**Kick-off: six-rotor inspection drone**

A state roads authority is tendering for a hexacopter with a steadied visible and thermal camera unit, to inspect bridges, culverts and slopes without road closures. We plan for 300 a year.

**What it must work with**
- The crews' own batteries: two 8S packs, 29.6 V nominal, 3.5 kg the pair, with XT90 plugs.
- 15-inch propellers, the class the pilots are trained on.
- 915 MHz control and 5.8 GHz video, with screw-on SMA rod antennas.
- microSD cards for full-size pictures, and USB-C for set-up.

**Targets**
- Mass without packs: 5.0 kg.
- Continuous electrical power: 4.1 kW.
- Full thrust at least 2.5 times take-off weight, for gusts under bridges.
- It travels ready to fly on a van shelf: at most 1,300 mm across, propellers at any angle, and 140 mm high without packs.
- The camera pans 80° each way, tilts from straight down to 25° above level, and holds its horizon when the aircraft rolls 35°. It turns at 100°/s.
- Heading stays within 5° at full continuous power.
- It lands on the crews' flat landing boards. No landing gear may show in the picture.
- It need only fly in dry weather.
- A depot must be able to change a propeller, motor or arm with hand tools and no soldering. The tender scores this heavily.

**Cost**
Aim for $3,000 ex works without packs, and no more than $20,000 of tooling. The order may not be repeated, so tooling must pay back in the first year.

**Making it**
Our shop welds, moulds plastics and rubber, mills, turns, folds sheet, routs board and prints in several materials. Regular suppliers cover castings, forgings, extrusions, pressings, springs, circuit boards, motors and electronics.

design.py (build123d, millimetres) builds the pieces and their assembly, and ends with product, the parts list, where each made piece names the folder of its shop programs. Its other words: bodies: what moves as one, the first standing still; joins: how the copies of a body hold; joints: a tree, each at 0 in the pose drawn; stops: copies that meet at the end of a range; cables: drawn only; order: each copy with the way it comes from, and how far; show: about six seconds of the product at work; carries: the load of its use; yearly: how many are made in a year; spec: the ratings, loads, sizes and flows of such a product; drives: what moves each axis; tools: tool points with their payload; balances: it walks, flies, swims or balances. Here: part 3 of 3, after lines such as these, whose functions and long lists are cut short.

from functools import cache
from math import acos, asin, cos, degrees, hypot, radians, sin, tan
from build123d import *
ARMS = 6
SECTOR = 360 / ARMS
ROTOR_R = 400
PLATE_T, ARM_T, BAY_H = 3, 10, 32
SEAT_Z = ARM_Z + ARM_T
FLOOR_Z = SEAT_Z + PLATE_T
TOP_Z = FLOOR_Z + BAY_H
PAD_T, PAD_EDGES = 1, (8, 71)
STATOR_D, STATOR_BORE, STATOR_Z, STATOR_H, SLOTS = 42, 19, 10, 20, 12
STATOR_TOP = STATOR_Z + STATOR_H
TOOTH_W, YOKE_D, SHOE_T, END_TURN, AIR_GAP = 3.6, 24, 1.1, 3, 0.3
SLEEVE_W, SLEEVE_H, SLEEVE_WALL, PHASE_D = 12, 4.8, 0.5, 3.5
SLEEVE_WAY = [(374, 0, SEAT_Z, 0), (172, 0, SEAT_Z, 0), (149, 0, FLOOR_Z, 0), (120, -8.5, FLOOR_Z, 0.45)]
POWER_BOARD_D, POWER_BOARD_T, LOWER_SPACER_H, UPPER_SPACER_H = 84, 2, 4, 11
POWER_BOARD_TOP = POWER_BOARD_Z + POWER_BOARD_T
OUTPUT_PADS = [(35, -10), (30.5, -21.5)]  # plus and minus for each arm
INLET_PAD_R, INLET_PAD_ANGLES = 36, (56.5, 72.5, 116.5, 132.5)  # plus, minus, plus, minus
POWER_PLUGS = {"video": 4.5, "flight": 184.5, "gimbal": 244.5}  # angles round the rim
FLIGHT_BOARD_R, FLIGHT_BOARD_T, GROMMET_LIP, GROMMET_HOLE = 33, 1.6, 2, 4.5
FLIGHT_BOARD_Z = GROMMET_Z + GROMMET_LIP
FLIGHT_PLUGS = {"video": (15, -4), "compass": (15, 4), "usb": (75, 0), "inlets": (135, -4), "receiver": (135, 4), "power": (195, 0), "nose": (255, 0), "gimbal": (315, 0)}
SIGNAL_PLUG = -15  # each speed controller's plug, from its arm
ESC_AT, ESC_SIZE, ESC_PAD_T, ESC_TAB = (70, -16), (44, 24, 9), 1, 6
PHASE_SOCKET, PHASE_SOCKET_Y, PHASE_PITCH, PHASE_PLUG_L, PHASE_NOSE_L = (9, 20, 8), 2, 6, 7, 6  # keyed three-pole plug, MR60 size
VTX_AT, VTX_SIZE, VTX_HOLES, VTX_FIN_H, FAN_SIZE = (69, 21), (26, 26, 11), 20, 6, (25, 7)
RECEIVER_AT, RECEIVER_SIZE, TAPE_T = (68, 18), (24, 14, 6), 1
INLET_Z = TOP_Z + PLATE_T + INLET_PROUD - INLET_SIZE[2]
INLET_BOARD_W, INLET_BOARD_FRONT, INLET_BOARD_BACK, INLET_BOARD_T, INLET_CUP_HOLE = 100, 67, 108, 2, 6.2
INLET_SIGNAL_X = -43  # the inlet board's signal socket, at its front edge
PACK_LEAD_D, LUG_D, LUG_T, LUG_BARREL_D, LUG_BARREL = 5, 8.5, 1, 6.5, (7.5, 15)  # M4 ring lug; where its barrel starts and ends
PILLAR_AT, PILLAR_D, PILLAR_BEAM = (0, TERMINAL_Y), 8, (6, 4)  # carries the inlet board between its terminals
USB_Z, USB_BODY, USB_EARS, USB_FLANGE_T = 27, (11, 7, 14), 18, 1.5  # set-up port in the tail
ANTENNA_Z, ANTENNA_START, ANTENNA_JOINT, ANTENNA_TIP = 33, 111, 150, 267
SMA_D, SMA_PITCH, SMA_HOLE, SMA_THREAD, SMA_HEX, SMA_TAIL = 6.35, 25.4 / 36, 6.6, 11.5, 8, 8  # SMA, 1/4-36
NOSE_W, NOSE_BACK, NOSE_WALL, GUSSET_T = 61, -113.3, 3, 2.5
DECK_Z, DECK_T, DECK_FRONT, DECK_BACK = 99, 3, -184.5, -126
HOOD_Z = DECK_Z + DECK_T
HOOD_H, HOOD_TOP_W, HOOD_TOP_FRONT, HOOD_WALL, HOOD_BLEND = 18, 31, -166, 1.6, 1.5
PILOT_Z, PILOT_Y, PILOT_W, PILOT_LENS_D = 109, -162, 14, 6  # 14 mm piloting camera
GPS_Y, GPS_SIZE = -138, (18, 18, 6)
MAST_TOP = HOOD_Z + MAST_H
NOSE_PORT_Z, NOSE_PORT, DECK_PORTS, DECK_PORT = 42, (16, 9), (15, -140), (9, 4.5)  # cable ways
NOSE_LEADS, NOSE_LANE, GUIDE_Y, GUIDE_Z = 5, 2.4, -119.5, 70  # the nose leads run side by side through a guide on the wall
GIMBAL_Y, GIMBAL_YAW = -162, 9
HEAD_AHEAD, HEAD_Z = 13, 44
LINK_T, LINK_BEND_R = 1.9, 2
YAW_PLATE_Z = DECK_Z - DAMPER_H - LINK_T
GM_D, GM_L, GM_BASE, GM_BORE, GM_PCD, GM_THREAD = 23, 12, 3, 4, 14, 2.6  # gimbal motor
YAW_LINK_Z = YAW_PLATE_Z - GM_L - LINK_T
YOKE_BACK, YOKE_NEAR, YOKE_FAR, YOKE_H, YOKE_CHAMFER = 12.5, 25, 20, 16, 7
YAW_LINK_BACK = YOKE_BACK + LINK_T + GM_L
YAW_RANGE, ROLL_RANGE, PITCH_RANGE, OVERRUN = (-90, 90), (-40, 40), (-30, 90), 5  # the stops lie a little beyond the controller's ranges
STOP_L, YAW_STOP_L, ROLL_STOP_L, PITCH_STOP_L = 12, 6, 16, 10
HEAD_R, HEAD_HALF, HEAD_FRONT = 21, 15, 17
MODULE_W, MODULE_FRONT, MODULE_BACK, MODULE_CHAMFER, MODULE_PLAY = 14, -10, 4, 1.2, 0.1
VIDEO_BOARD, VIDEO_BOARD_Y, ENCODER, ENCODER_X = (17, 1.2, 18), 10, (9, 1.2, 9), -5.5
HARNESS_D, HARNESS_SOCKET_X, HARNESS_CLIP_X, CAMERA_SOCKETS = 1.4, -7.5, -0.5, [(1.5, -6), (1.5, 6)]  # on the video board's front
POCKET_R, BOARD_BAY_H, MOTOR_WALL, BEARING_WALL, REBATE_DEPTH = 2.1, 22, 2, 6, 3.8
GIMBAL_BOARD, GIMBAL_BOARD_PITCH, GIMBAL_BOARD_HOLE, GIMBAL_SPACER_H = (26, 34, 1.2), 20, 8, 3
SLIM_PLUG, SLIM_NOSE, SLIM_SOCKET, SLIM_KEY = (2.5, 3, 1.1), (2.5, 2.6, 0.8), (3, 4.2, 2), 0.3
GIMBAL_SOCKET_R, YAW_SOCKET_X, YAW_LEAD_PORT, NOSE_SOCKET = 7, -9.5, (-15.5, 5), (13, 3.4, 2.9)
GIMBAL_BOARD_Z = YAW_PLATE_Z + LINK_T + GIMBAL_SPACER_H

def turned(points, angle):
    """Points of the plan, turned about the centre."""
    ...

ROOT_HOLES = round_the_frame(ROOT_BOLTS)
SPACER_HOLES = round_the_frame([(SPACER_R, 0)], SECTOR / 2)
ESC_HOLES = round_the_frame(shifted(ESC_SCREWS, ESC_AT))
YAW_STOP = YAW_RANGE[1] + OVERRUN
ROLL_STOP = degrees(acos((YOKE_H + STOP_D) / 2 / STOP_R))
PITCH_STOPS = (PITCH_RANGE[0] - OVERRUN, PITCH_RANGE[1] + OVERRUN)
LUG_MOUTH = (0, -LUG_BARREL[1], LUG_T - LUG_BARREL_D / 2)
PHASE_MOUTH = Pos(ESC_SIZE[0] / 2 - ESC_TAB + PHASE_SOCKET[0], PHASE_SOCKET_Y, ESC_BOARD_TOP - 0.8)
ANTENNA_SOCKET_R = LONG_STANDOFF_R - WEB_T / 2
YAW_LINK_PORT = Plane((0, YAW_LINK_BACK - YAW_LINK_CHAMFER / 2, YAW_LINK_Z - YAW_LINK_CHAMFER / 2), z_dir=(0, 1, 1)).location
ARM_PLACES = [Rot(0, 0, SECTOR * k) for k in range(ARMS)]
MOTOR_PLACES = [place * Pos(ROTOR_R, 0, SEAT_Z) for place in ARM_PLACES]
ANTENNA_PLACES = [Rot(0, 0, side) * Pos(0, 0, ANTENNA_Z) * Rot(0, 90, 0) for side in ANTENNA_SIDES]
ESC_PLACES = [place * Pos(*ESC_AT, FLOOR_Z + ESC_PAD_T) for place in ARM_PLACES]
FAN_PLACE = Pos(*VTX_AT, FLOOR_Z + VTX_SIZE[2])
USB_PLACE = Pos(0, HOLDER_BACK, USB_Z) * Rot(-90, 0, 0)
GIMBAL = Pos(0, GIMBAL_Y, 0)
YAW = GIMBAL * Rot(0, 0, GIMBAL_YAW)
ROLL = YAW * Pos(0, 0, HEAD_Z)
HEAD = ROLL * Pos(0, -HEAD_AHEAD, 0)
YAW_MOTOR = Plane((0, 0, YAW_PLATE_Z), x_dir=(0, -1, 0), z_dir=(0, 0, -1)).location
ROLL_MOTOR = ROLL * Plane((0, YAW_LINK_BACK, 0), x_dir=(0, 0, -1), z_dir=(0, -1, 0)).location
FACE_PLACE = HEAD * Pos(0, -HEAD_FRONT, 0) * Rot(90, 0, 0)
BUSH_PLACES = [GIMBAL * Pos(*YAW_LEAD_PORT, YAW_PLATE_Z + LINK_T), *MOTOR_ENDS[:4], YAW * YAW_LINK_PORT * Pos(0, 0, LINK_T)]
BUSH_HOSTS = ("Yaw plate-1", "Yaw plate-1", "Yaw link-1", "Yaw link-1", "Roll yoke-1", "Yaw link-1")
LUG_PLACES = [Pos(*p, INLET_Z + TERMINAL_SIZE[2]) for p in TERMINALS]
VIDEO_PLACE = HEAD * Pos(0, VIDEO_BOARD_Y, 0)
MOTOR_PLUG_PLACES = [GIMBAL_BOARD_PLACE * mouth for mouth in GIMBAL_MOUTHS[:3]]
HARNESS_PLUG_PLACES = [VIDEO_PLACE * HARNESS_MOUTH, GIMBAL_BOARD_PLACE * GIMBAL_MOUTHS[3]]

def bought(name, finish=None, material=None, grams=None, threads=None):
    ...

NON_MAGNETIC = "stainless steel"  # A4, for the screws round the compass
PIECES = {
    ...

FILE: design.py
    "Stop pin": bought(f"STANDOFF M3x{STOP_L}", "blackened steel"),
    "Yaw stop pin": bought(f"STANDOFF M3x{YAW_STOP_L}", "blackened steel"),
    "Roll stop pin": bought(f"STANDOFF M3x{ROLL_STOP_L}", "blackened steel"),
    "Pitch stop pin": bought(f"STANDOFF M3x{PITCH_STOP_L}", "blackened steel"),
    "Head dowel": bought("ISO2338 2.5x6"),
    "Foot": bought("FOOT 12x6"),
    "Press nut": bought("CLINCH M3"),  # the knurled kind for laminate
    "Root bolt": bought("ISO4762 M3x18", "stainless steel"),
    "Spacer bolt": bought("ISO7380 M3x18", "blackened steel"),
    "Standoff screw": bought("ISO7380 M3x10", "stainless steel"),
    "Standoff bolt": bought("ISO7380 M3x25", "stainless steel"),
    "Top plate screw": bought("ISO7380 M3x10", "stainless steel"),
    "Motor screw": bought("ISO4762 M4x16", "stainless steel"),
    "Propeller nut": bought("ISO7040 M6", "blackened steel"),
    "Controller screw": bought("ISO7380 M3x8"),
    "Stack screw": bought("ISO7045 M3x30"),
    "Stack nut": bought("ISO10511 M3"),
    "Transmitter screw": bought("ISO7045 M2x6"),
    "Holder screw": bought("TAPPING 2.9x9.5"),
    "Inlet screw": bought("TAPPING 2.2x9.5"),
    "Inlet board screw": bought("TAPPING 2.9x9.5"),
    "Terminal screw": bought("ISO7380 M4x6", "stainless steel"),
    "Video board screw": bought("ISO4762 M2x5", "blackened steel"),
    "Hood screw": bought("TAPPING 2.2x9.5", NON_MAGNETIC),
    "USB screw": bought("TAPPING 2.2x9.5", "blackened steel"),
    "Head screw": bought("ISO4762 M2x10", "blackened steel"),
    "Fan screw": bought("ISO7045 M2x10"),
    "Anti-drop screw": bought("ISO7045 M2x8", NON_MAGNETIC),
    "Camera screw": bought("ISO7045 M2x5", NON_MAGNETIC),
    "Gimbal board screw": bought("ISO7045 M2x6", NON_MAGNETIC),
    "Gimbal screw": bought("ISO7045 M2x4", "blackened steel"),
    "Pivot screw": bought("ISO7045 M2x5"),
}

COUNTS = {"Press nut": len(ROOT_HOLES + SPACER_HOLES), "Root bolt": len(ROOT_HOLES), "Controller screw": len(ESC_HOLES)}

X, Y, Z = (1, 0, 0), (0, 1, 0), (0, 0, 1)
ABOVE, BELOW = Z, (0, 0, -1)


def some(name, count, start=0):
    return [f"{name}-{start + k + 1}" for k in range(count)]


def at(place, point=(0, 0, 0)):
    return [round(v, 3) for v in (place * Pos(*point)).position]


def along(place, way):
    return [round(v, 4) for v in ((place * Pos(*way)).position - place.position).normalized()]


def propeller_of(k):
    return f"Propeller {'CW' if k % 2 else 'CCW'}-{k // 2 + 1}"


BODIES = {"frame": ["Bottom plate-1"]}
for k in range(ARMS):
    BODIES[f"rotor {k + 1}"] = [f"{name}-{k + 1}" for name in ("Shaft", "Bell", "Propeller sleeve", "Propeller washer", "Propeller nut")] + [propeller_of(k)]
BODIES["yaw link"] = ["Yaw link-1", "Gimbal rotor-1", "Gimbal stator-2", *some("Gimbal screw", 6, 3), "Cable bush-3", "Cable bush-4", "Cable bush-6", "Yaw stop pin-1", "Roll stop pin-1"]
BODIES["roll yoke"] = ["Roll yoke-1", "Gimbal rotor-2", "Gimbal stator-3", "Trunnion-1", "Trunnion bush-1", "Pitch bearing inner-1", "Cable bush-5", *some("Gimbal screw", 3, 9),
                       *some("Pivot cup", 2), *some("Pivot screw", 6), *some("Pivot cover", 2), *some("Cover retainer", 2), "Pitch stop pin-1"]
BODIES["camera head"] = ["Head motor half-1", "Head bearing half-1", "Gimbal rotor-3", "Pitch bearing outer-1", "Visible camera-1", "Thermal camera-1",
                         "Bearing O-ring-1", "Video board-1", "Heat pad-1", "Harness plug-1", "Bezel-1", "Face plate-1",
                         *some("Video board screw", 2), *some("Head dowel", 2), *some("Head screw", 2), *some("Gimbal screw", 3, 12)]

# Screws into metal go in with medium thread lock; the propeller and stack nuts have nylon inserts
JOINS = [[nut, "Bottom plate-1", "press"] for nut in some("Press nut", COUNTS["Press nut"])]
JOINS += [[foot, "Bottom plate-1", "glue"] for foot in some("Foot", ARMS)]
JOINS += [[pad, "Top plate-1", "glue"] for pad in some("Long grip pad", 4) + some("Short grip pad", 4)]
for k in range(ARMS):
    n = k + 1
    JOINS += [[f"Lead sleeve-{n}", f"Arm-{n}", "glue"], [f"Motor plug-{n}", f"Speed controller-{n}", "press"], [f"Propeller sleeve-{n}", propeller_of(k), "press"]]
JOINS += [[damper, plate, "snap"] for damper in some("Damper", 4) for plate in ("Yaw plate-1", "Nose bracket-1")]
# The cover retainers lie on transfer tape, and are prised off to reach the pivot screws; the cameras are bedded in heat-conducting adhesive
JOINS += [[a, b, "glue"] for a, b in [
    ("Receiver tape-1", "Middle plate-1"), ("Receiver-1", "Receiver tape-1"), ("Satellite tape-1", "Nose bracket-1"), ("Satellite receiver-1", "Satellite tape-1"),
    ("Visible camera-1", "Head motor half-1"), ("Thermal camera-1", "Head motor half-1"), ("Heat pad-1", "Video board-1"),
    ("Bezel-1", "Head motor half-1"), ("Face plate-1", "Head motor half-1"), ("Cover retainer-1", "Pivot cup-1"), ("Cover retainer-2", "Pivot cup-2")]]
JOINS += [["Pitch bearing inner-1", "Trunnion-1", "press"], ["Trunnion bush-1", "Trunnion-1", "press"], ["Pitch bearing outer-1", "Bearing O-ring-1", "press"]]
JOINS += [[dowel, "Head motor half-1", "press"] for dowel in some("Head dowel", 2)]
JOINS += [[pin, "Yaw plate-1", "press"] for pin in some("Stop pin", 2)]
JOINS += [["Yaw stop pin-1", "Yaw link-1", "press"], ["Roll stop pin-1", "Yaw link-1", "press"], ["Pitch stop pin-1", "Roll yoke-1", "press"]]
JOINS += [[part, "Inlet board-1", "solder"] for part in some("Power inlet", 2) + some("Lead terminal", 4)]
JOINS += [[part, "Power board-1", "solder"] for part in some("Controller fuse", ARMS)]
JOINS += [[part, "Gimbal board-1", "press"] for part in (*some("Gimbal motor plug", 3), "Harness plug-2", "Memory card-1")] + [["Harness plug-1", "Video board-1", "press"]]
JOINS += [[f"Cable bush-{n}", host, "glue"] for n, host in enumerate(BUSH_HOSTS, 1)]

# Each rotor's axis points the way that it turns in flight: odd ones counterclockwise from above
JOINTS = [{"name": f"rotor {k + 1}", "type": "hinge", "on": "frame", "moves": f"rotor {k + 1}", "at": at(MOTOR_PLACES[k], (0, 0, STATOR_TOP / 2)), "axis": BELOW if k % 2 else ABOVE} for k in range(ARMS)]
JOINTS += [
    {"name": "gimbal yaw", "type": "hinge", "on": "frame", "moves": "yaw link", "at": at(GIMBAL * YAW_MOTOR, (0, 0, GM_L / 2)), "axis": Z, "range": [end - GIMBAL_YAW for end in YAW_RANGE]},
    {"name": "gimbal roll", "type": "hinge", "on": "yaw link", "moves": "roll yoke", "at": at(ROLL_MOTOR, (0, 0, GM_L / 2)), "axis": along(YAW, Y), "range": ROLL_RANGE},
    {"name": "gimbal pitch", "type": "hinge", "on": "roll yoke", "moves": "camera head", "at": at(HEAD), "axis": along(YAW, X), "range": PITCH_RANGE},  # positive looks down
]
STOPS = [{"joint": "gimbal yaw", "at": s * YAW_STOP - GIMBAL_YAW, "between": ["Yaw stop pin-1", f"Stop pin-{n}"]} for n, s in enumerate((-1, 1), 1)]
STOPS += [{"joint": "gimbal roll", "at": round(s * ROLL_STOP, 1), "between": ["Roll yoke-1", "Roll stop pin-1"]} for s in (-1, 1)]
STOPS += [{"joint": "gimbal pitch", "at": end, "between": ["Head bearing half-1", "Pitch stop pin-1"]} for end in PITCH_STOPS]
# 380 rpm/V is 0.025 N m/A: 23 A lasting, and the controllers limit at 50 A and 7500 rpm.
# In still air the peak torque turns a propeller at about 6500 rpm, for 46 N (39 N with all six at the packs' limit); hovering at 8.5 kg takes about 3600 rpm and 0.38 N m.
DRIVES = [{"joint": f"rotor {n}", "by": [f"Stator core-{n}", f"Bell-{n}"], "rated": 0.58, "peak": 1.25, "speed": 45000, "brake": False} for n in range(1, ARMS + 1)]
DRIVES += [{"joint": f"gimbal {axis}", "by": [f"Gimbal stator-{n}", f"Gimbal rotor-{n}"], "rated": 0.015, "peak": 0.03, "speed": 120, "brake": False} for n, axis in enumerate(("yaw", "roll", "pitch"), 1)]


def cable(d, finish, *stretches):
    """Each stretch: a body, the place that its points are given in, and (point, direction) pairs."""
    return {"d": d, "finish": f"{finish} rubber", "through": [[body, at(place, p), along(place, way)] for body, place, *points in stretches for p, way in points]}


def plug(angle, radius, z, offset=0, way=1):
    """The mouth of a socket on a board's rim, and the way out of it."""
    return (*turned([(radius, offset)], angle)[0], z), (*turned([(way, 0)], angle)[0], 0)


def power_plug(name):
    return plug(POWER_PLUGS[name], POWER_BOARD_D / 2 - 0.5, POWER_BOARD_TOP + 1.4)


def flight_plug(angle, offset=0, way=1):
    return plug(angle, FLIGHT_BOARD_R - 0.5, FLIGHT_BOARD_Z + FLIGHT_BOARD_T + 1.2, offset, way)


def plug_tail(place, way=1):
    """The end of a slim plug that its lead leaves, and the way out of it."""
    return at(place, (SLIM_PLUG[0], 0, 0)), along(place, (way, 0, 0))


HERE = Location()
INWARD, FORWARD = (-1, 0, 0), (0, -1, 0)
CABLES = []
for place in ARM_PLACES:
    for lane in (-1, 0, 1):  # 14 AWG phase leads, from the winding to the motor's plug
        side = lane * (PHASE_D + 0.1)
        CABLES.append(cable(PHASE_D, "black", ("frame", place, ((ROTOR_R - 16, side, SEAT_Z + STATOR_Z - END_TURN), (-0.6, 0, -0.8)),
                                               *[((u - side * slope / hypot(1, slope), v + side / hypot(1, slope), z + SLEEVE_H / 2), (-1, -slope, 0)) for u, v, z, slope in SLEEVE_WAY],
                                               (at(ESC_PLACES[0] * PHASE_MOUTH, (PHASE_PLUG_L, lane * PHASE_PITCH, 0)), INWARD))))
    esc_tab = ESC_AT[0] - (ESC_SIZE[0] - ESC_TAB) / 2
    for (u, v), colour in zip(OUTPUT_PADS, ("red", "black")):  # 12 AWG supply pair
        CABLES.append(cable(4, colour, ("frame", place, ((u, v, POWER_BOARD_TOP + 2), X), ((esc_tab, v, POWER_BOARD_TOP + 2), X))))
    CABLES.append(cable(1.6, "white", ("frame", place, flight_plug(SIGNAL_PLUG), ((esc_tab, ESC_AT[1], FLOOR_Z + ESC_PAD_T + ESC_SIZE[2]), BELOW))))
for place, angle, colour in zip(LUG_PLACES, INLET_PAD_ANGLES, ("red", "black") * 2):  # 10 AWG, in a bow from each lug down into its hole in the power board
    pad, (x, y, _) = plug(angle, INLET_PAD_R, POWER_BOARD_TOP, way=-1)
    CABLES.append(cable(PACK_LEAD_D, colour, ("frame", HERE, (at(place, LUG_MOUTH), FORWARD), (pad, (x, y, -1.5)))))
SMA_END = plug(SECTOR / 2, ANTENNA_SOCKET_R - SMA_TAIL, ANTENNA_Z)
VTX_BACK = VTX_AT[0] - VTX_SIZE[0] / 2
CABLES += [
    cable(1.8, "red", ("frame", HERE, power_plug("flight"), (plug(189, 49, 36.6)[0], (0, -0.3, 1)), plug(FLIGHT_PLUGS["power"][0], 41, flight_plug(0)[0][2], way=-1), flight_plug(*FLIGHT_PLUGS["power"], -1))),
    cable(1.6, "red", ("frame", HERE, power_plug("video"), ((VTX_BACK, 10.5, FLOOR_Z + 5.5), (1, 0.4, 0)))),
    cable(1.6, "yellow", ("frame", HERE, flight_plug(*FLIGHT_PLUGS["video"]), ((VTX_BACK, 16, FLOOR_Z + 8.5), (1, 0.2, -0.3)))),
    cable(1, "red", ("frame", FAN_PLACE, ((FAN_SIZE[0] / 2, 0, 1.5), X), ((FAN_SIZE[0] / 2 + 4.5, 0, -3), BELOW), ((VTX_SIZE[0] / 2, 0, -7), INWARD))),
    cable(3, "black", ("frame", HERE, flight_plug(*FLIGHT_PLUGS["usb"]), ((7.5, 52, 39), (-0.1, 1, -0.55)), ((7, PILLAR_AT[1], USB_Z + 1), (0, 1, -0.2)), (at(USB_PLACE, (0, 0, -USB_BODY[2])), Y))),
    cable(1.6, "white", ("frame", HERE, flight_plug(*FLIGHT_PLUGS["inlets"]), ((-30, 42, 46), (-0.6, 1, 0)), ((INLET_SIGNAL_X, INLET_BOARD_FRONT + 0.5, INLET_Z + 1.2), Y))),
    cable(1.8, "grey", ("frame", HERE, ((VTX_AT[0] - 5, VTX_AT[1] + VTX_SIZE[1] / 2, FLOOR_Z + 5), (0.4, 1, 0)), SMA_END)),
    cable(1.6, "white", ("frame", HERE, flight_plug(*FLIGHT_PLUGS["receiver"])), ("frame", ARM_PLACES[2], ((RECEIVER_AT[0] - 9, RECEIVER_AT[1], FLOOR_Z + TAPE_T + RECEIVER_SIZE[2]), BELOW))),
    cable(1.8, "grey", ("frame", ARM_PLACES[2], ((RECEIVER_AT[0] - 4, RECEIVER_AT[1] + RECEIVER_SIZE[1] / 2, FLOOR_Z + 4), Y), SMA_END)),
]


GIMBAL_PLUG_Z = GIMBAL_BOARD_Z + GIMBAL_BOARD[2] + NOSE_SOCKET[2] / 2


def up_the_nose(x, rise):
    """Through the wall's port and its guide; the leads cross in the bay, at two heights."""
    return [((x, -90, NOSE_PORT_Z + rise), FORWARD), ((x, NOSE_BACK, NOSE_PORT_Z), FORWARD), ((x, GUIDE_Y, NOSE_PORT_Z + NOSE_BACK - GUIDE_Y), ABOVE), ((x, GUIDE_Y, GUIDE_Z + 2), ABOVE)]


def to_gimbal_board(lane):
    x = lane * NOSE_LANE
    return [*up_the_nose(x, -3), ((x, GIMBAL_Y + GIMBAL_BOARD[1] / 2, GIMBAL_PLUG_Z), FORWARD)]


def to_deck(lane, y=DECK_PORTS[1]):
    x = DECK_PORTS[0] if lane > 0 else -DECK_PORTS[0]
    return [*up_the_nose(lane * NOSE_LANE, 3), ((x, y, DECK_Z), ABOVE), ((x, y, DECK_Z + 2), ABOVE)]


def to_satellite_receiver(lane):
    """Up beside the mast, and over its rim into the receiver's side."""
    y, z, bend = DECK_PORTS[1] + (lane - 1) * NOSE_LANE, MAST_TOP + TAPE_T + 3, DECK_PORTS[0] - GPS_SIZE[0] / 2
    return [*to_deck(lane, y), ((DECK_PORTS[0], y, z - bend), ABOVE), ((GPS_SIZE[0] / 2, y, z), INWARD)]


def down_the_yaw_shaft(x, socket):
    """From its plug on the gimbal board, down through the board's hole."""
    return [("frame", HERE, plug_tail(socket)), ("frame", YAW, ((x, 0, YAW_PLATE_Z + LINK_T + 0.5), BELOW)),
            ("yaw link", YAW, ((x, 0, YAW_LINK_Z), BELOW), ((x, 5.2, YAW_LINK_Z - 5.2), Y))]


def through_the_roll_shaft(x, socket):
    s = 1 if x > 0 else -1
    return [*down_the_yaw_shaft(x, socket),
            ("yaw link", YAW, (at(Pos(x, 0, 0) * YAW_LINK_PORT, (0, 0, LINK_T / 2)), (0, 1, 0.5)), ((x, YAW_LINK_BACK + 6, HEAD_Z + 12), BELOW),
             ((x, YAW_LINK_BACK + 6, HEAD_Z + 4.5), BELOW), ((x, YAW_LINK_BACK + 1.5, HEAD_Z), FORWARD)),
            ("roll yoke", ROLL, ((0.7 * s, YOKE_BACK + 2.2, 0), FORWARD), ((5.1 * s, YOKE_BACK - 2.2, 0), (s, 0, 0)))]


CABLES += [
    cable(1.8, "red", ("frame", HERE, power_plug("gimbal"), ((-22, -60, 36), FORWARD), *to_gimbal_board(-1))),
    cable(1.8, "white", ("frame", HERE, flight_plug(*FLIGHT_PLUGS["gimbal"]), ((28, -50, 42), (-0.2, -1, 0)), *to_gimbal_board(0))),
    cable(1.6, "black", ("frame", HERE, flight_plug(FLIGHT_PLUGS["nose"][0], 2), *to_satellite_receiver(1))),
    cable(1.6, "black", ("frame", HERE, flight_plug(*FLIGHT_PLUGS["compass"]), ((44, 4, 47), FORWARD), ((34, -40, 48), (-0.6, -1, 0)), *to_satellite_receiver(2))),  # compass
    cable(1.6, "black", ("frame", HERE, flight_plug(FLIGHT_PLUGS["nose"][0], -2), *to_deck(-2),
                         ((-14, -148, PILOT_Z + 1), (0.3, -1, 0.35)), ((-5, PILOT_Y + 5, PILOT_Z + 3), (1, -0.8, 0)))),
    cable(1, "black", ("frame", HERE, plug_tail(MOTOR_PLUG_PLACES[0])),  # yaw motor
          ("frame", GIMBAL, *[((YAW_LEAD_PORT[0] - 1, YAW_LEAD_PORT[1], YAW_PLATE_Z + LINK_T + z), BELOW) for z in (1, -0.5)], plug(160, GM_D / 2 - 0.2, YAW_PLATE_Z - 2, way=-1))),
    cable(1, "black", *down_the_yaw_shaft(-0.25, MOTOR_PLUG_PLACES[1]), ("yaw link", YAW, ((0, YAW_LINK_BACK - 1.8, HEAD_Z + GM_D / 2), BELOW))),  # roll motor
    cable(1, "black", *through_the_roll_shaft(-1.3, MOTOR_PLUG_PLACES[2]),  # pitch motor
          ("roll yoke", ROLL, ((10 - YOKE_NEAR, YOKE_BACK - 2.2, 0), INWARD), ((1.5 - YOKE_NEAR, GM_D / 2 - HEAD_AHEAD, 0), FORWARD))),
    cable(HARNESS_D, "red", *through_the_roll_shaft(1.1, HARNESS_PLUG_PLACES[1]),  # the head's ten-core harness
          ("roll yoke", ROLL, ((YOKE_FAR - 9, YOKE_BACK - 2.2, 0), X), ((YOKE_FAR - 0.8, 1, 0), FORWARD), ((YOKE_FAR - 0.8, 4.3 - HEAD_AHEAD, 0), FORWARD), ((YOKE_FAR - 5.1, -HEAD_AHEAD, 0), INWARD)),
          ("camera head", HEAD, ((HEAD_HALF - BEARING_WALL + 0.5, 0, 0), INWARD), ((5, 4.5, 0), Y)),
          ("camera head", VIDEO_PLACE, ((HARNESS_CLIP_X + 1, -SLIM_SOCKET[2] / 2, 0), INWARD)), ("camera head", HERE, plug_tail(HARNESS_PLUG_PLACES[0], -1))),
    *[cable(0.8, "orange", ("camera head", HEAD, ((x, MODULE_BACK, z), Y), ((x, VIDEO_BOARD_Y - 1, z), Y))) for x, z in CAMERA_SOCKETS],  # each camera's flat lead
]


def put(copies, way=ABOVE, travel=30):
    return {"put": [copies] if isinstance(copies, str) else copies, "from": list(way), "travel": travel}


def first(copy):
    return {"put": [copy]}


def motor_steps(k):
    return [put([f"{name}-{k + 1}" for name in ("Motor base", "Stator core", "Stator winding", "Bell", "Shaft")], ABOVE, 20), put(some("Motor screw", 4, 4 * k), BELOW, 20),
            put(f"Motor plug-{k + 1}", along(ARM_PLACES[k], X), 10)]


def propeller_steps(k):
    """With its sleeve in, each propeller is balanced on a mandrel to 1.5 g mm, by scraping the heavy blades' backs."""
    return [{"group": f"propeller {k + 1}", "steps": [first(propeller_of(k)), put(f"Propeller sleeve-{k + 1}", ABOVE, 15)]}, put(f"@propeller {k + 1}")]


def drop_pin_steps():
    """Each goes up through the yaw plate from the front, past the yaw link's ear."""
    return [{"put": [f"Anti-drop pin-{n}"], "path": [[0, 0, -5], [0.9 * s, -1, 0], [0, 0, -9.5], [0, -30, 0]]} for n, s in enumerate((-1, 1), 1)]


def antenna_steps(n, place):
    return [{"group": f"antenna mount {n}", "steps": [first(f"Antenna holder-{n}"), put(f"Antenna socket-{n}", along(place, BELOW), 20), put(f"Antenna nut-{n}", along(place, Z), 15)]},
            put(f"@antenna mount {n}", ABOVE, 50), put(f"Holder screw-{n + 2}", BELOW, 15)]


def slim_plug_step(copy, place):
    """Laid on its board in front of the socket, and pushed home."""
    return {"put": [copy], "path": [[(SLIM_NOSE[0] + 0.3) * v for v in along(place, X)], [4 * v for v in along(place, Z)]]}


def bush_steps(*numbers):
    return [put(f"Cable bush-{n}", along(BUSH_PLACES[n - 1], Z), 5) for n in numbers]


NEAR, FAR, FRONT, REAR = (along(YAW, way) for way in (INWARD, X, FORWARD, Y))
ORDER = [
    first("Bottom plate-1"), put(some("Press nut", COUNTS["Press nut"]), BELOW, 5), put(some("Foot", ARMS), BELOW, 8),
    put("Root key-1"), put(some("Arm", ARMS)), put(some("Plate spacer", ARMS)),
    {"group": "flight controller", "steps": [first("Flight board-1"), put(some("Grommet", 4), ABOVE, 8)]},
    {"group": "fused power board", "steps": [first("Power board-1"), put(some("Controller fuse", ARMS), ABOVE, 10)]},
    # The four pack leads, their lugs crimped on, are soldered into the loose power board on the preheater, then trimmed and inspected from both sides
    {"group": "electronics floor", "steps": [
        first("Middle plate-1"), put(some("Controller pad", ARMS)), put(some("Speed controller", ARMS)), put(some("Controller screw", COUNTS["Controller screw"]), BELOW, 12),
        put("Video transmitter-1"), put(some("Transmitter screw", 2), BELOW, 10), put("Fan-1"), put(some("Fan screw", 2), ABOVE, 15), put("Receiver tape-1"), put("Receiver-1"),
        put(some("Stack screw", 4), BELOW, 35), put(some("Lower stack spacer", 4)), put("@fused power board"), put(some("Upper stack spacer", 4)), put("@flight controller"), put(some("Stack nut", 4))]},
    put("@electronics floor"), put(some("Root bolt", COUNTS["Root bolt"]), ABOVE, 50), put(some("Spacer bolt", ARMS), ABOVE, 50),
    put(some("Short standoff", 2)), put(some("Standoff bolt", 2), BELOW), put(some("Long standoff", 6), ABOVE, 50), put(some("Standoff screw", 6), BELOW, 15),
    *[step for k in range(ARMS) for step in motor_steps(k)], put(some("Lead sleeve", ARMS)),
    *[step for n, place in enumerate(ANTENNA_PLACES, 1) for step in antenna_steps(n, place)],
    # Terminals and inlets are soldered into the loose inlet board in the same way, the inlets in a jig. In the frame, the pack leads are only screwed on.
    {"group": "inlet board", "steps": [first("Inlet board-1"), put(some("Lead terminal", 4), ABOVE, 10), put(some("Power inlet", 2), ABOVE, 10)]},
    {"group": "tail", "steps": [first("Inlet holder-1"), put("@inlet board", FORWARD, 45), put(some("Inlet screw", 4)), put("Inlet board screw-1")]},
    put("@tail", ABOVE, 55), put(some("Holder screw", 2), BELOW, 15), put(some("Lead lug", 4), ABOVE, 20), put(some("Terminal screw", 4), ABOVE, 20),
    put("USB socket-1", Y, 20), put(some("USB screw", 2), Y, 15),
    {"group": "encoder", "steps": [first("Video board-1"), put("Heat pad-1", REAR, 5), slim_plug_step("Harness plug-1", HARNESS_PLUG_PLACES[0])]},
    {"group": "bearing half", "steps": [first("Head bearing half-1"), put("Bearing O-ring-1", FAR, 10)]},
    {"group": "far pivot", "steps": [first("Trunnion-1"), put("Trunnion bush-1", NEAR, 15), put(["Pitch bearing outer-1", "Pitch bearing inner-1"], NEAR, 10)]},
    # The video board goes in 1 mm clear of the wall, with the harness plugged on and clipped, and its screws draw it back. The harness's other plug is fed out through the
    # bearing half and the liner. The far pivot slides 1 mm into the head, which so enters the yoke with play; its screws are tightened last, once the head swings freely.
    {"group": "head", "steps": [
        first("Head motor half-1"), put(some("Head dowel", 2), FAR, 10), put(["Gimbal stator-3", "Gimbal rotor-3"], NEAR, 15), put(some("Gimbal screw", 3, 12), FAR, 20),
        {"put": ["@encoder"], "path": [FRONT, [15 * v for v in FAR]]}, put(some("Video board screw", 2), REAR, 10),
        put(["Visible camera-1", "Thermal camera-1"], FAR, 15), put("@bearing half", FAR, 15), put(some("Head screw", 2), FAR, 25), put("@far pivot", FAR, 15),
        put("Face plate-1", FRONT, 10), put("Bezel-1", FRONT, 10)]},
    {"group": "pinned link", "steps": [first("Yaw link-1"), put("Yaw stop pin-1", BELOW, 12), put("Roll stop pin-1", REAR, 18)]},
    {"group": "pinned yoke", "steps": [first("Roll yoke-1"), put("Pitch stop pin-1", FAR, 12)]},
    # The plugs are fed up through the shafts one at a time, the harness first, and through the gimbal board's hole
    {"group": "gimbal", "steps": [
        first("Yaw plate-1"), put(some("Stop pin", 2), ABOVE, 14), *bush_steps(1, 2), put(["Gimbal stator-1", "Gimbal rotor-1"], BELOW, 15), put(some("Gimbal screw", 3), ABOVE, 10),
        put("@pinned link", BELOW, 15), put(some("Gimbal screw", 3, 3), BELOW, 10), *bush_steps(3, 4, 6),
        put(["Gimbal stator-2", "Gimbal rotor-2"], FRONT, 50), put(some("Gimbal screw", 3, 6), REAR, 10), put("@pinned yoke", FRONT, 40), put(some("Gimbal screw", 3, 9), FRONT, 45), *bush_steps(5),
        put("@head", FRONT, 45), put("Pivot cup-1", NEAR, 10), put(some("Pivot screw", 3), NEAR, 10), put("Pivot cup-2", FAR, 10), put(some("Pivot screw", 3, 3), FAR, 10),
        put("Pivot cover-1", NEAR, 10), put("Cover retainer-1", NEAR, 10), put("Pivot cover-2", FAR, 10), put("Cover retainer-2", FAR, 10),
        put(some("Gimbal board spacer", 4), ABOVE, 10), put("Gimbal board-1", ABOVE, 10), put(some("Gimbal board screw", 4), ABOVE, 10),
        slim_plug_step("Harness plug-2", HARNESS_PLUG_PLACES[1]), *[slim_plug_step(f"Gimbal motor plug-{n}", place) for n, place in enumerate(MOTOR_PLUG_PLACES, 1)],
        put(some("Damper", 4), ABOVE, 15)]},
    # The dampers' barbs are drawn through the bare deck from above, and seen to seat, before the hood goes on
    {"group": "nose", "steps": [
        first("Nose bracket-1"), put("@gimbal", BELOW, 100), *drop_pin_steps(), put(some("Anti-drop screw", 2), ABOVE, 15),
        put("Piloting camera-1"), put("Camera screw-1", INWARD), put("Camera screw-2", X), put("Satellite tape-1"), put("Satellite receiver-1"), put("Hood-1"), put(some("Hood screw", 2), BELOW, 15)]},
    put("@nose", ABOVE, 55), put("Holder screw-5", BELOW, 15), put("Top plate-1", ABOVE, 70), put(some("Top plate screw", 8), ABOVE, 15), put(some("Long grip pad", 4) + some("Short grip pad", 4), ABOVE, 10),
    *[put(f"Antenna-{n}", along(place, Z), 15) for n, place in enumerate(ANTENNA_PLACES, 1)], put("Memory card-1", FORWARD, 20),
    *[step for k in range(ARMS) for step in propeller_steps(k)], put(some("Propeller washer", ARMS), ABOVE, 20), put(some("Propeller nut", ARMS), ABOVE, 20),
]


def flying(turns, yaw, roll, pitch, seconds):
    return {"move": {**{f"rotor {n}": 360 * turns for n in range(1, ARMS + 1)}, "gimbal yaw": yaw, "gimbal roll": roll, "gimbal pitch": pitch}, "seconds": seconds, "steady": True}


product = {
    "name": "15-inch carbon hexacopter with gimbal camera",
    "yearly": 300,
    "pieces": PIECES,
    "bodies": BODIES,
    "joins": JOINS,
    "joints": JOINTS,
    "stops": STOPS,
    "drives": DRIVES,
    "balances": True,
    "tools": [{"on": "Top plate-1", "at": [0, 0, TOP_Z + PLATE_T + PAD_T], "payload_kg": 3.5},  # the user's two packs; their straps go round the top plate, through the open bay
              {"on": "Face plate-1", "at": at(FACE_PLACE), "payload_kg": 0}],
    "carries": [{"on": ["Top plate-1"], "newtons": 120}],  # the packs at full thrust, 3.5 g
    # Pack rail, 29.6 V (33.6 full), 36 A in hover, 140 A at the motors' rating, 180 A for seconds: two packs at the XT90 inlets, joined on the inlet board; two 10 AWG pairs to the power board.
    #   Each inlet has its own MOSFET switch, and a shunt with a monitor of volts and current. The switches are off until the aircraft is armed, so that their body diodes feed the
    #   boards, no pack charges the other, and an empty inlet's pins are dead. The flight board arms only with two packs within 0.3 V; then both switches conduct either way,
    #   and stay on if their signal lead fails. It holds each plug to its measured 90 A, also when a pack weakens or drops out, counts the used charge and warns of low volts.
    #   The motors' common feed has no fuse, which would drop the aircraft; on the power board, a 60 A fuse guards each controller's own feed. Each controller limits at 50 A and reports its current. Pulling both plugs isolates the rail.
    #   Rotor motors 1 to 6: one 80 A speed controller each, on a 12 AWG pair; three 14 AWG phase leads in the arm's sleeve to a keyed 60 A plug; commutated without sensors.
    # 12 V rail, 3 A, power board: video transmitter, which feeds its fan, behind a 1 A fuse; gimbal board, by the nose lead, behind a 2 A fuse.
    #   The gimbal's supply lead has a latching JST GH plug and the flight board's a JST SH, so that neither fits the other's outlet.
    #   Gimbal yaw, roll and pitch motors with their encoders: gimbal board, one lead each; roll and pitch through the hollow shafts.
    #   Both cameras: a flat lead each to the video board, which carries the head's inertial sensor. From there a harness of ten micro-coaxial cores runs through the trunnion and both
    #   shafts to the gimbal board: 12 V twice, ground twice, the pilot's video, the inertial sensor's clock, data and interrupt, and a USB 2.0 pair. That pair triggers the cameras and
    #   brings their full-size stills (6 MB in 0.3 s) and films to the microSD card on the gimbal board.
    #   These four leads end in the slim plugs, 0.25 A a contact; a motor takes two contacts a phase and four for its encoder.
    # 5 V rail, 3 A, power board, set to 5.3 V: flight board, through a blocking diode, so that the USB port, behind its own diode, feeds nothing back into the pack rail.
    #   From there, each behind its own 0.2 A resettable fuse, the receiver, the piloting camera and the satellite receiver.
    # 3.3 V rail, flight board: processor, two inertial sensors, barometer, on-screen display, and behind a resettable fuse the satellite receiver's compass, on its own I2C lead up the nose.
    #   The finished aircraft's compass is calibrated against the measured pack current and the gimbal's reported angles, and the flight board takes both shares off its reading.
    #   Each controller's lead has signal, ground and telemetry; the radio's disarm switch stops all six. The inlet board's lead has I2C, ground and the line that holds its switches off.
    #   The gimbal's signal lead has a serial pair and the video; the satellite receiver's a serial pair. The USB port has a TVS array at its socket and is led out to the tail.
    "cables": CABLES,
    "order": ORDER,
    "show": [flying(1, 0, 0, 0, 1), flying(4, -60, 0, 50, 1.3), flying(8, 50, 25, 50, 1.6), flying(11, 0, -25, 85, 1.2), flying(13, 0, 0, 0, 1)],
    "spec": {"grams": 5000, "volts": 29.6, "watts": 4100, "size": [None, None, HOOD_Z + HOOD_H],
             "loads": [{"on": "Motor base-1", "newtons": 46, "way": Z, "at": [ROTOR_R, 0, SEAT_Z]}]},
}
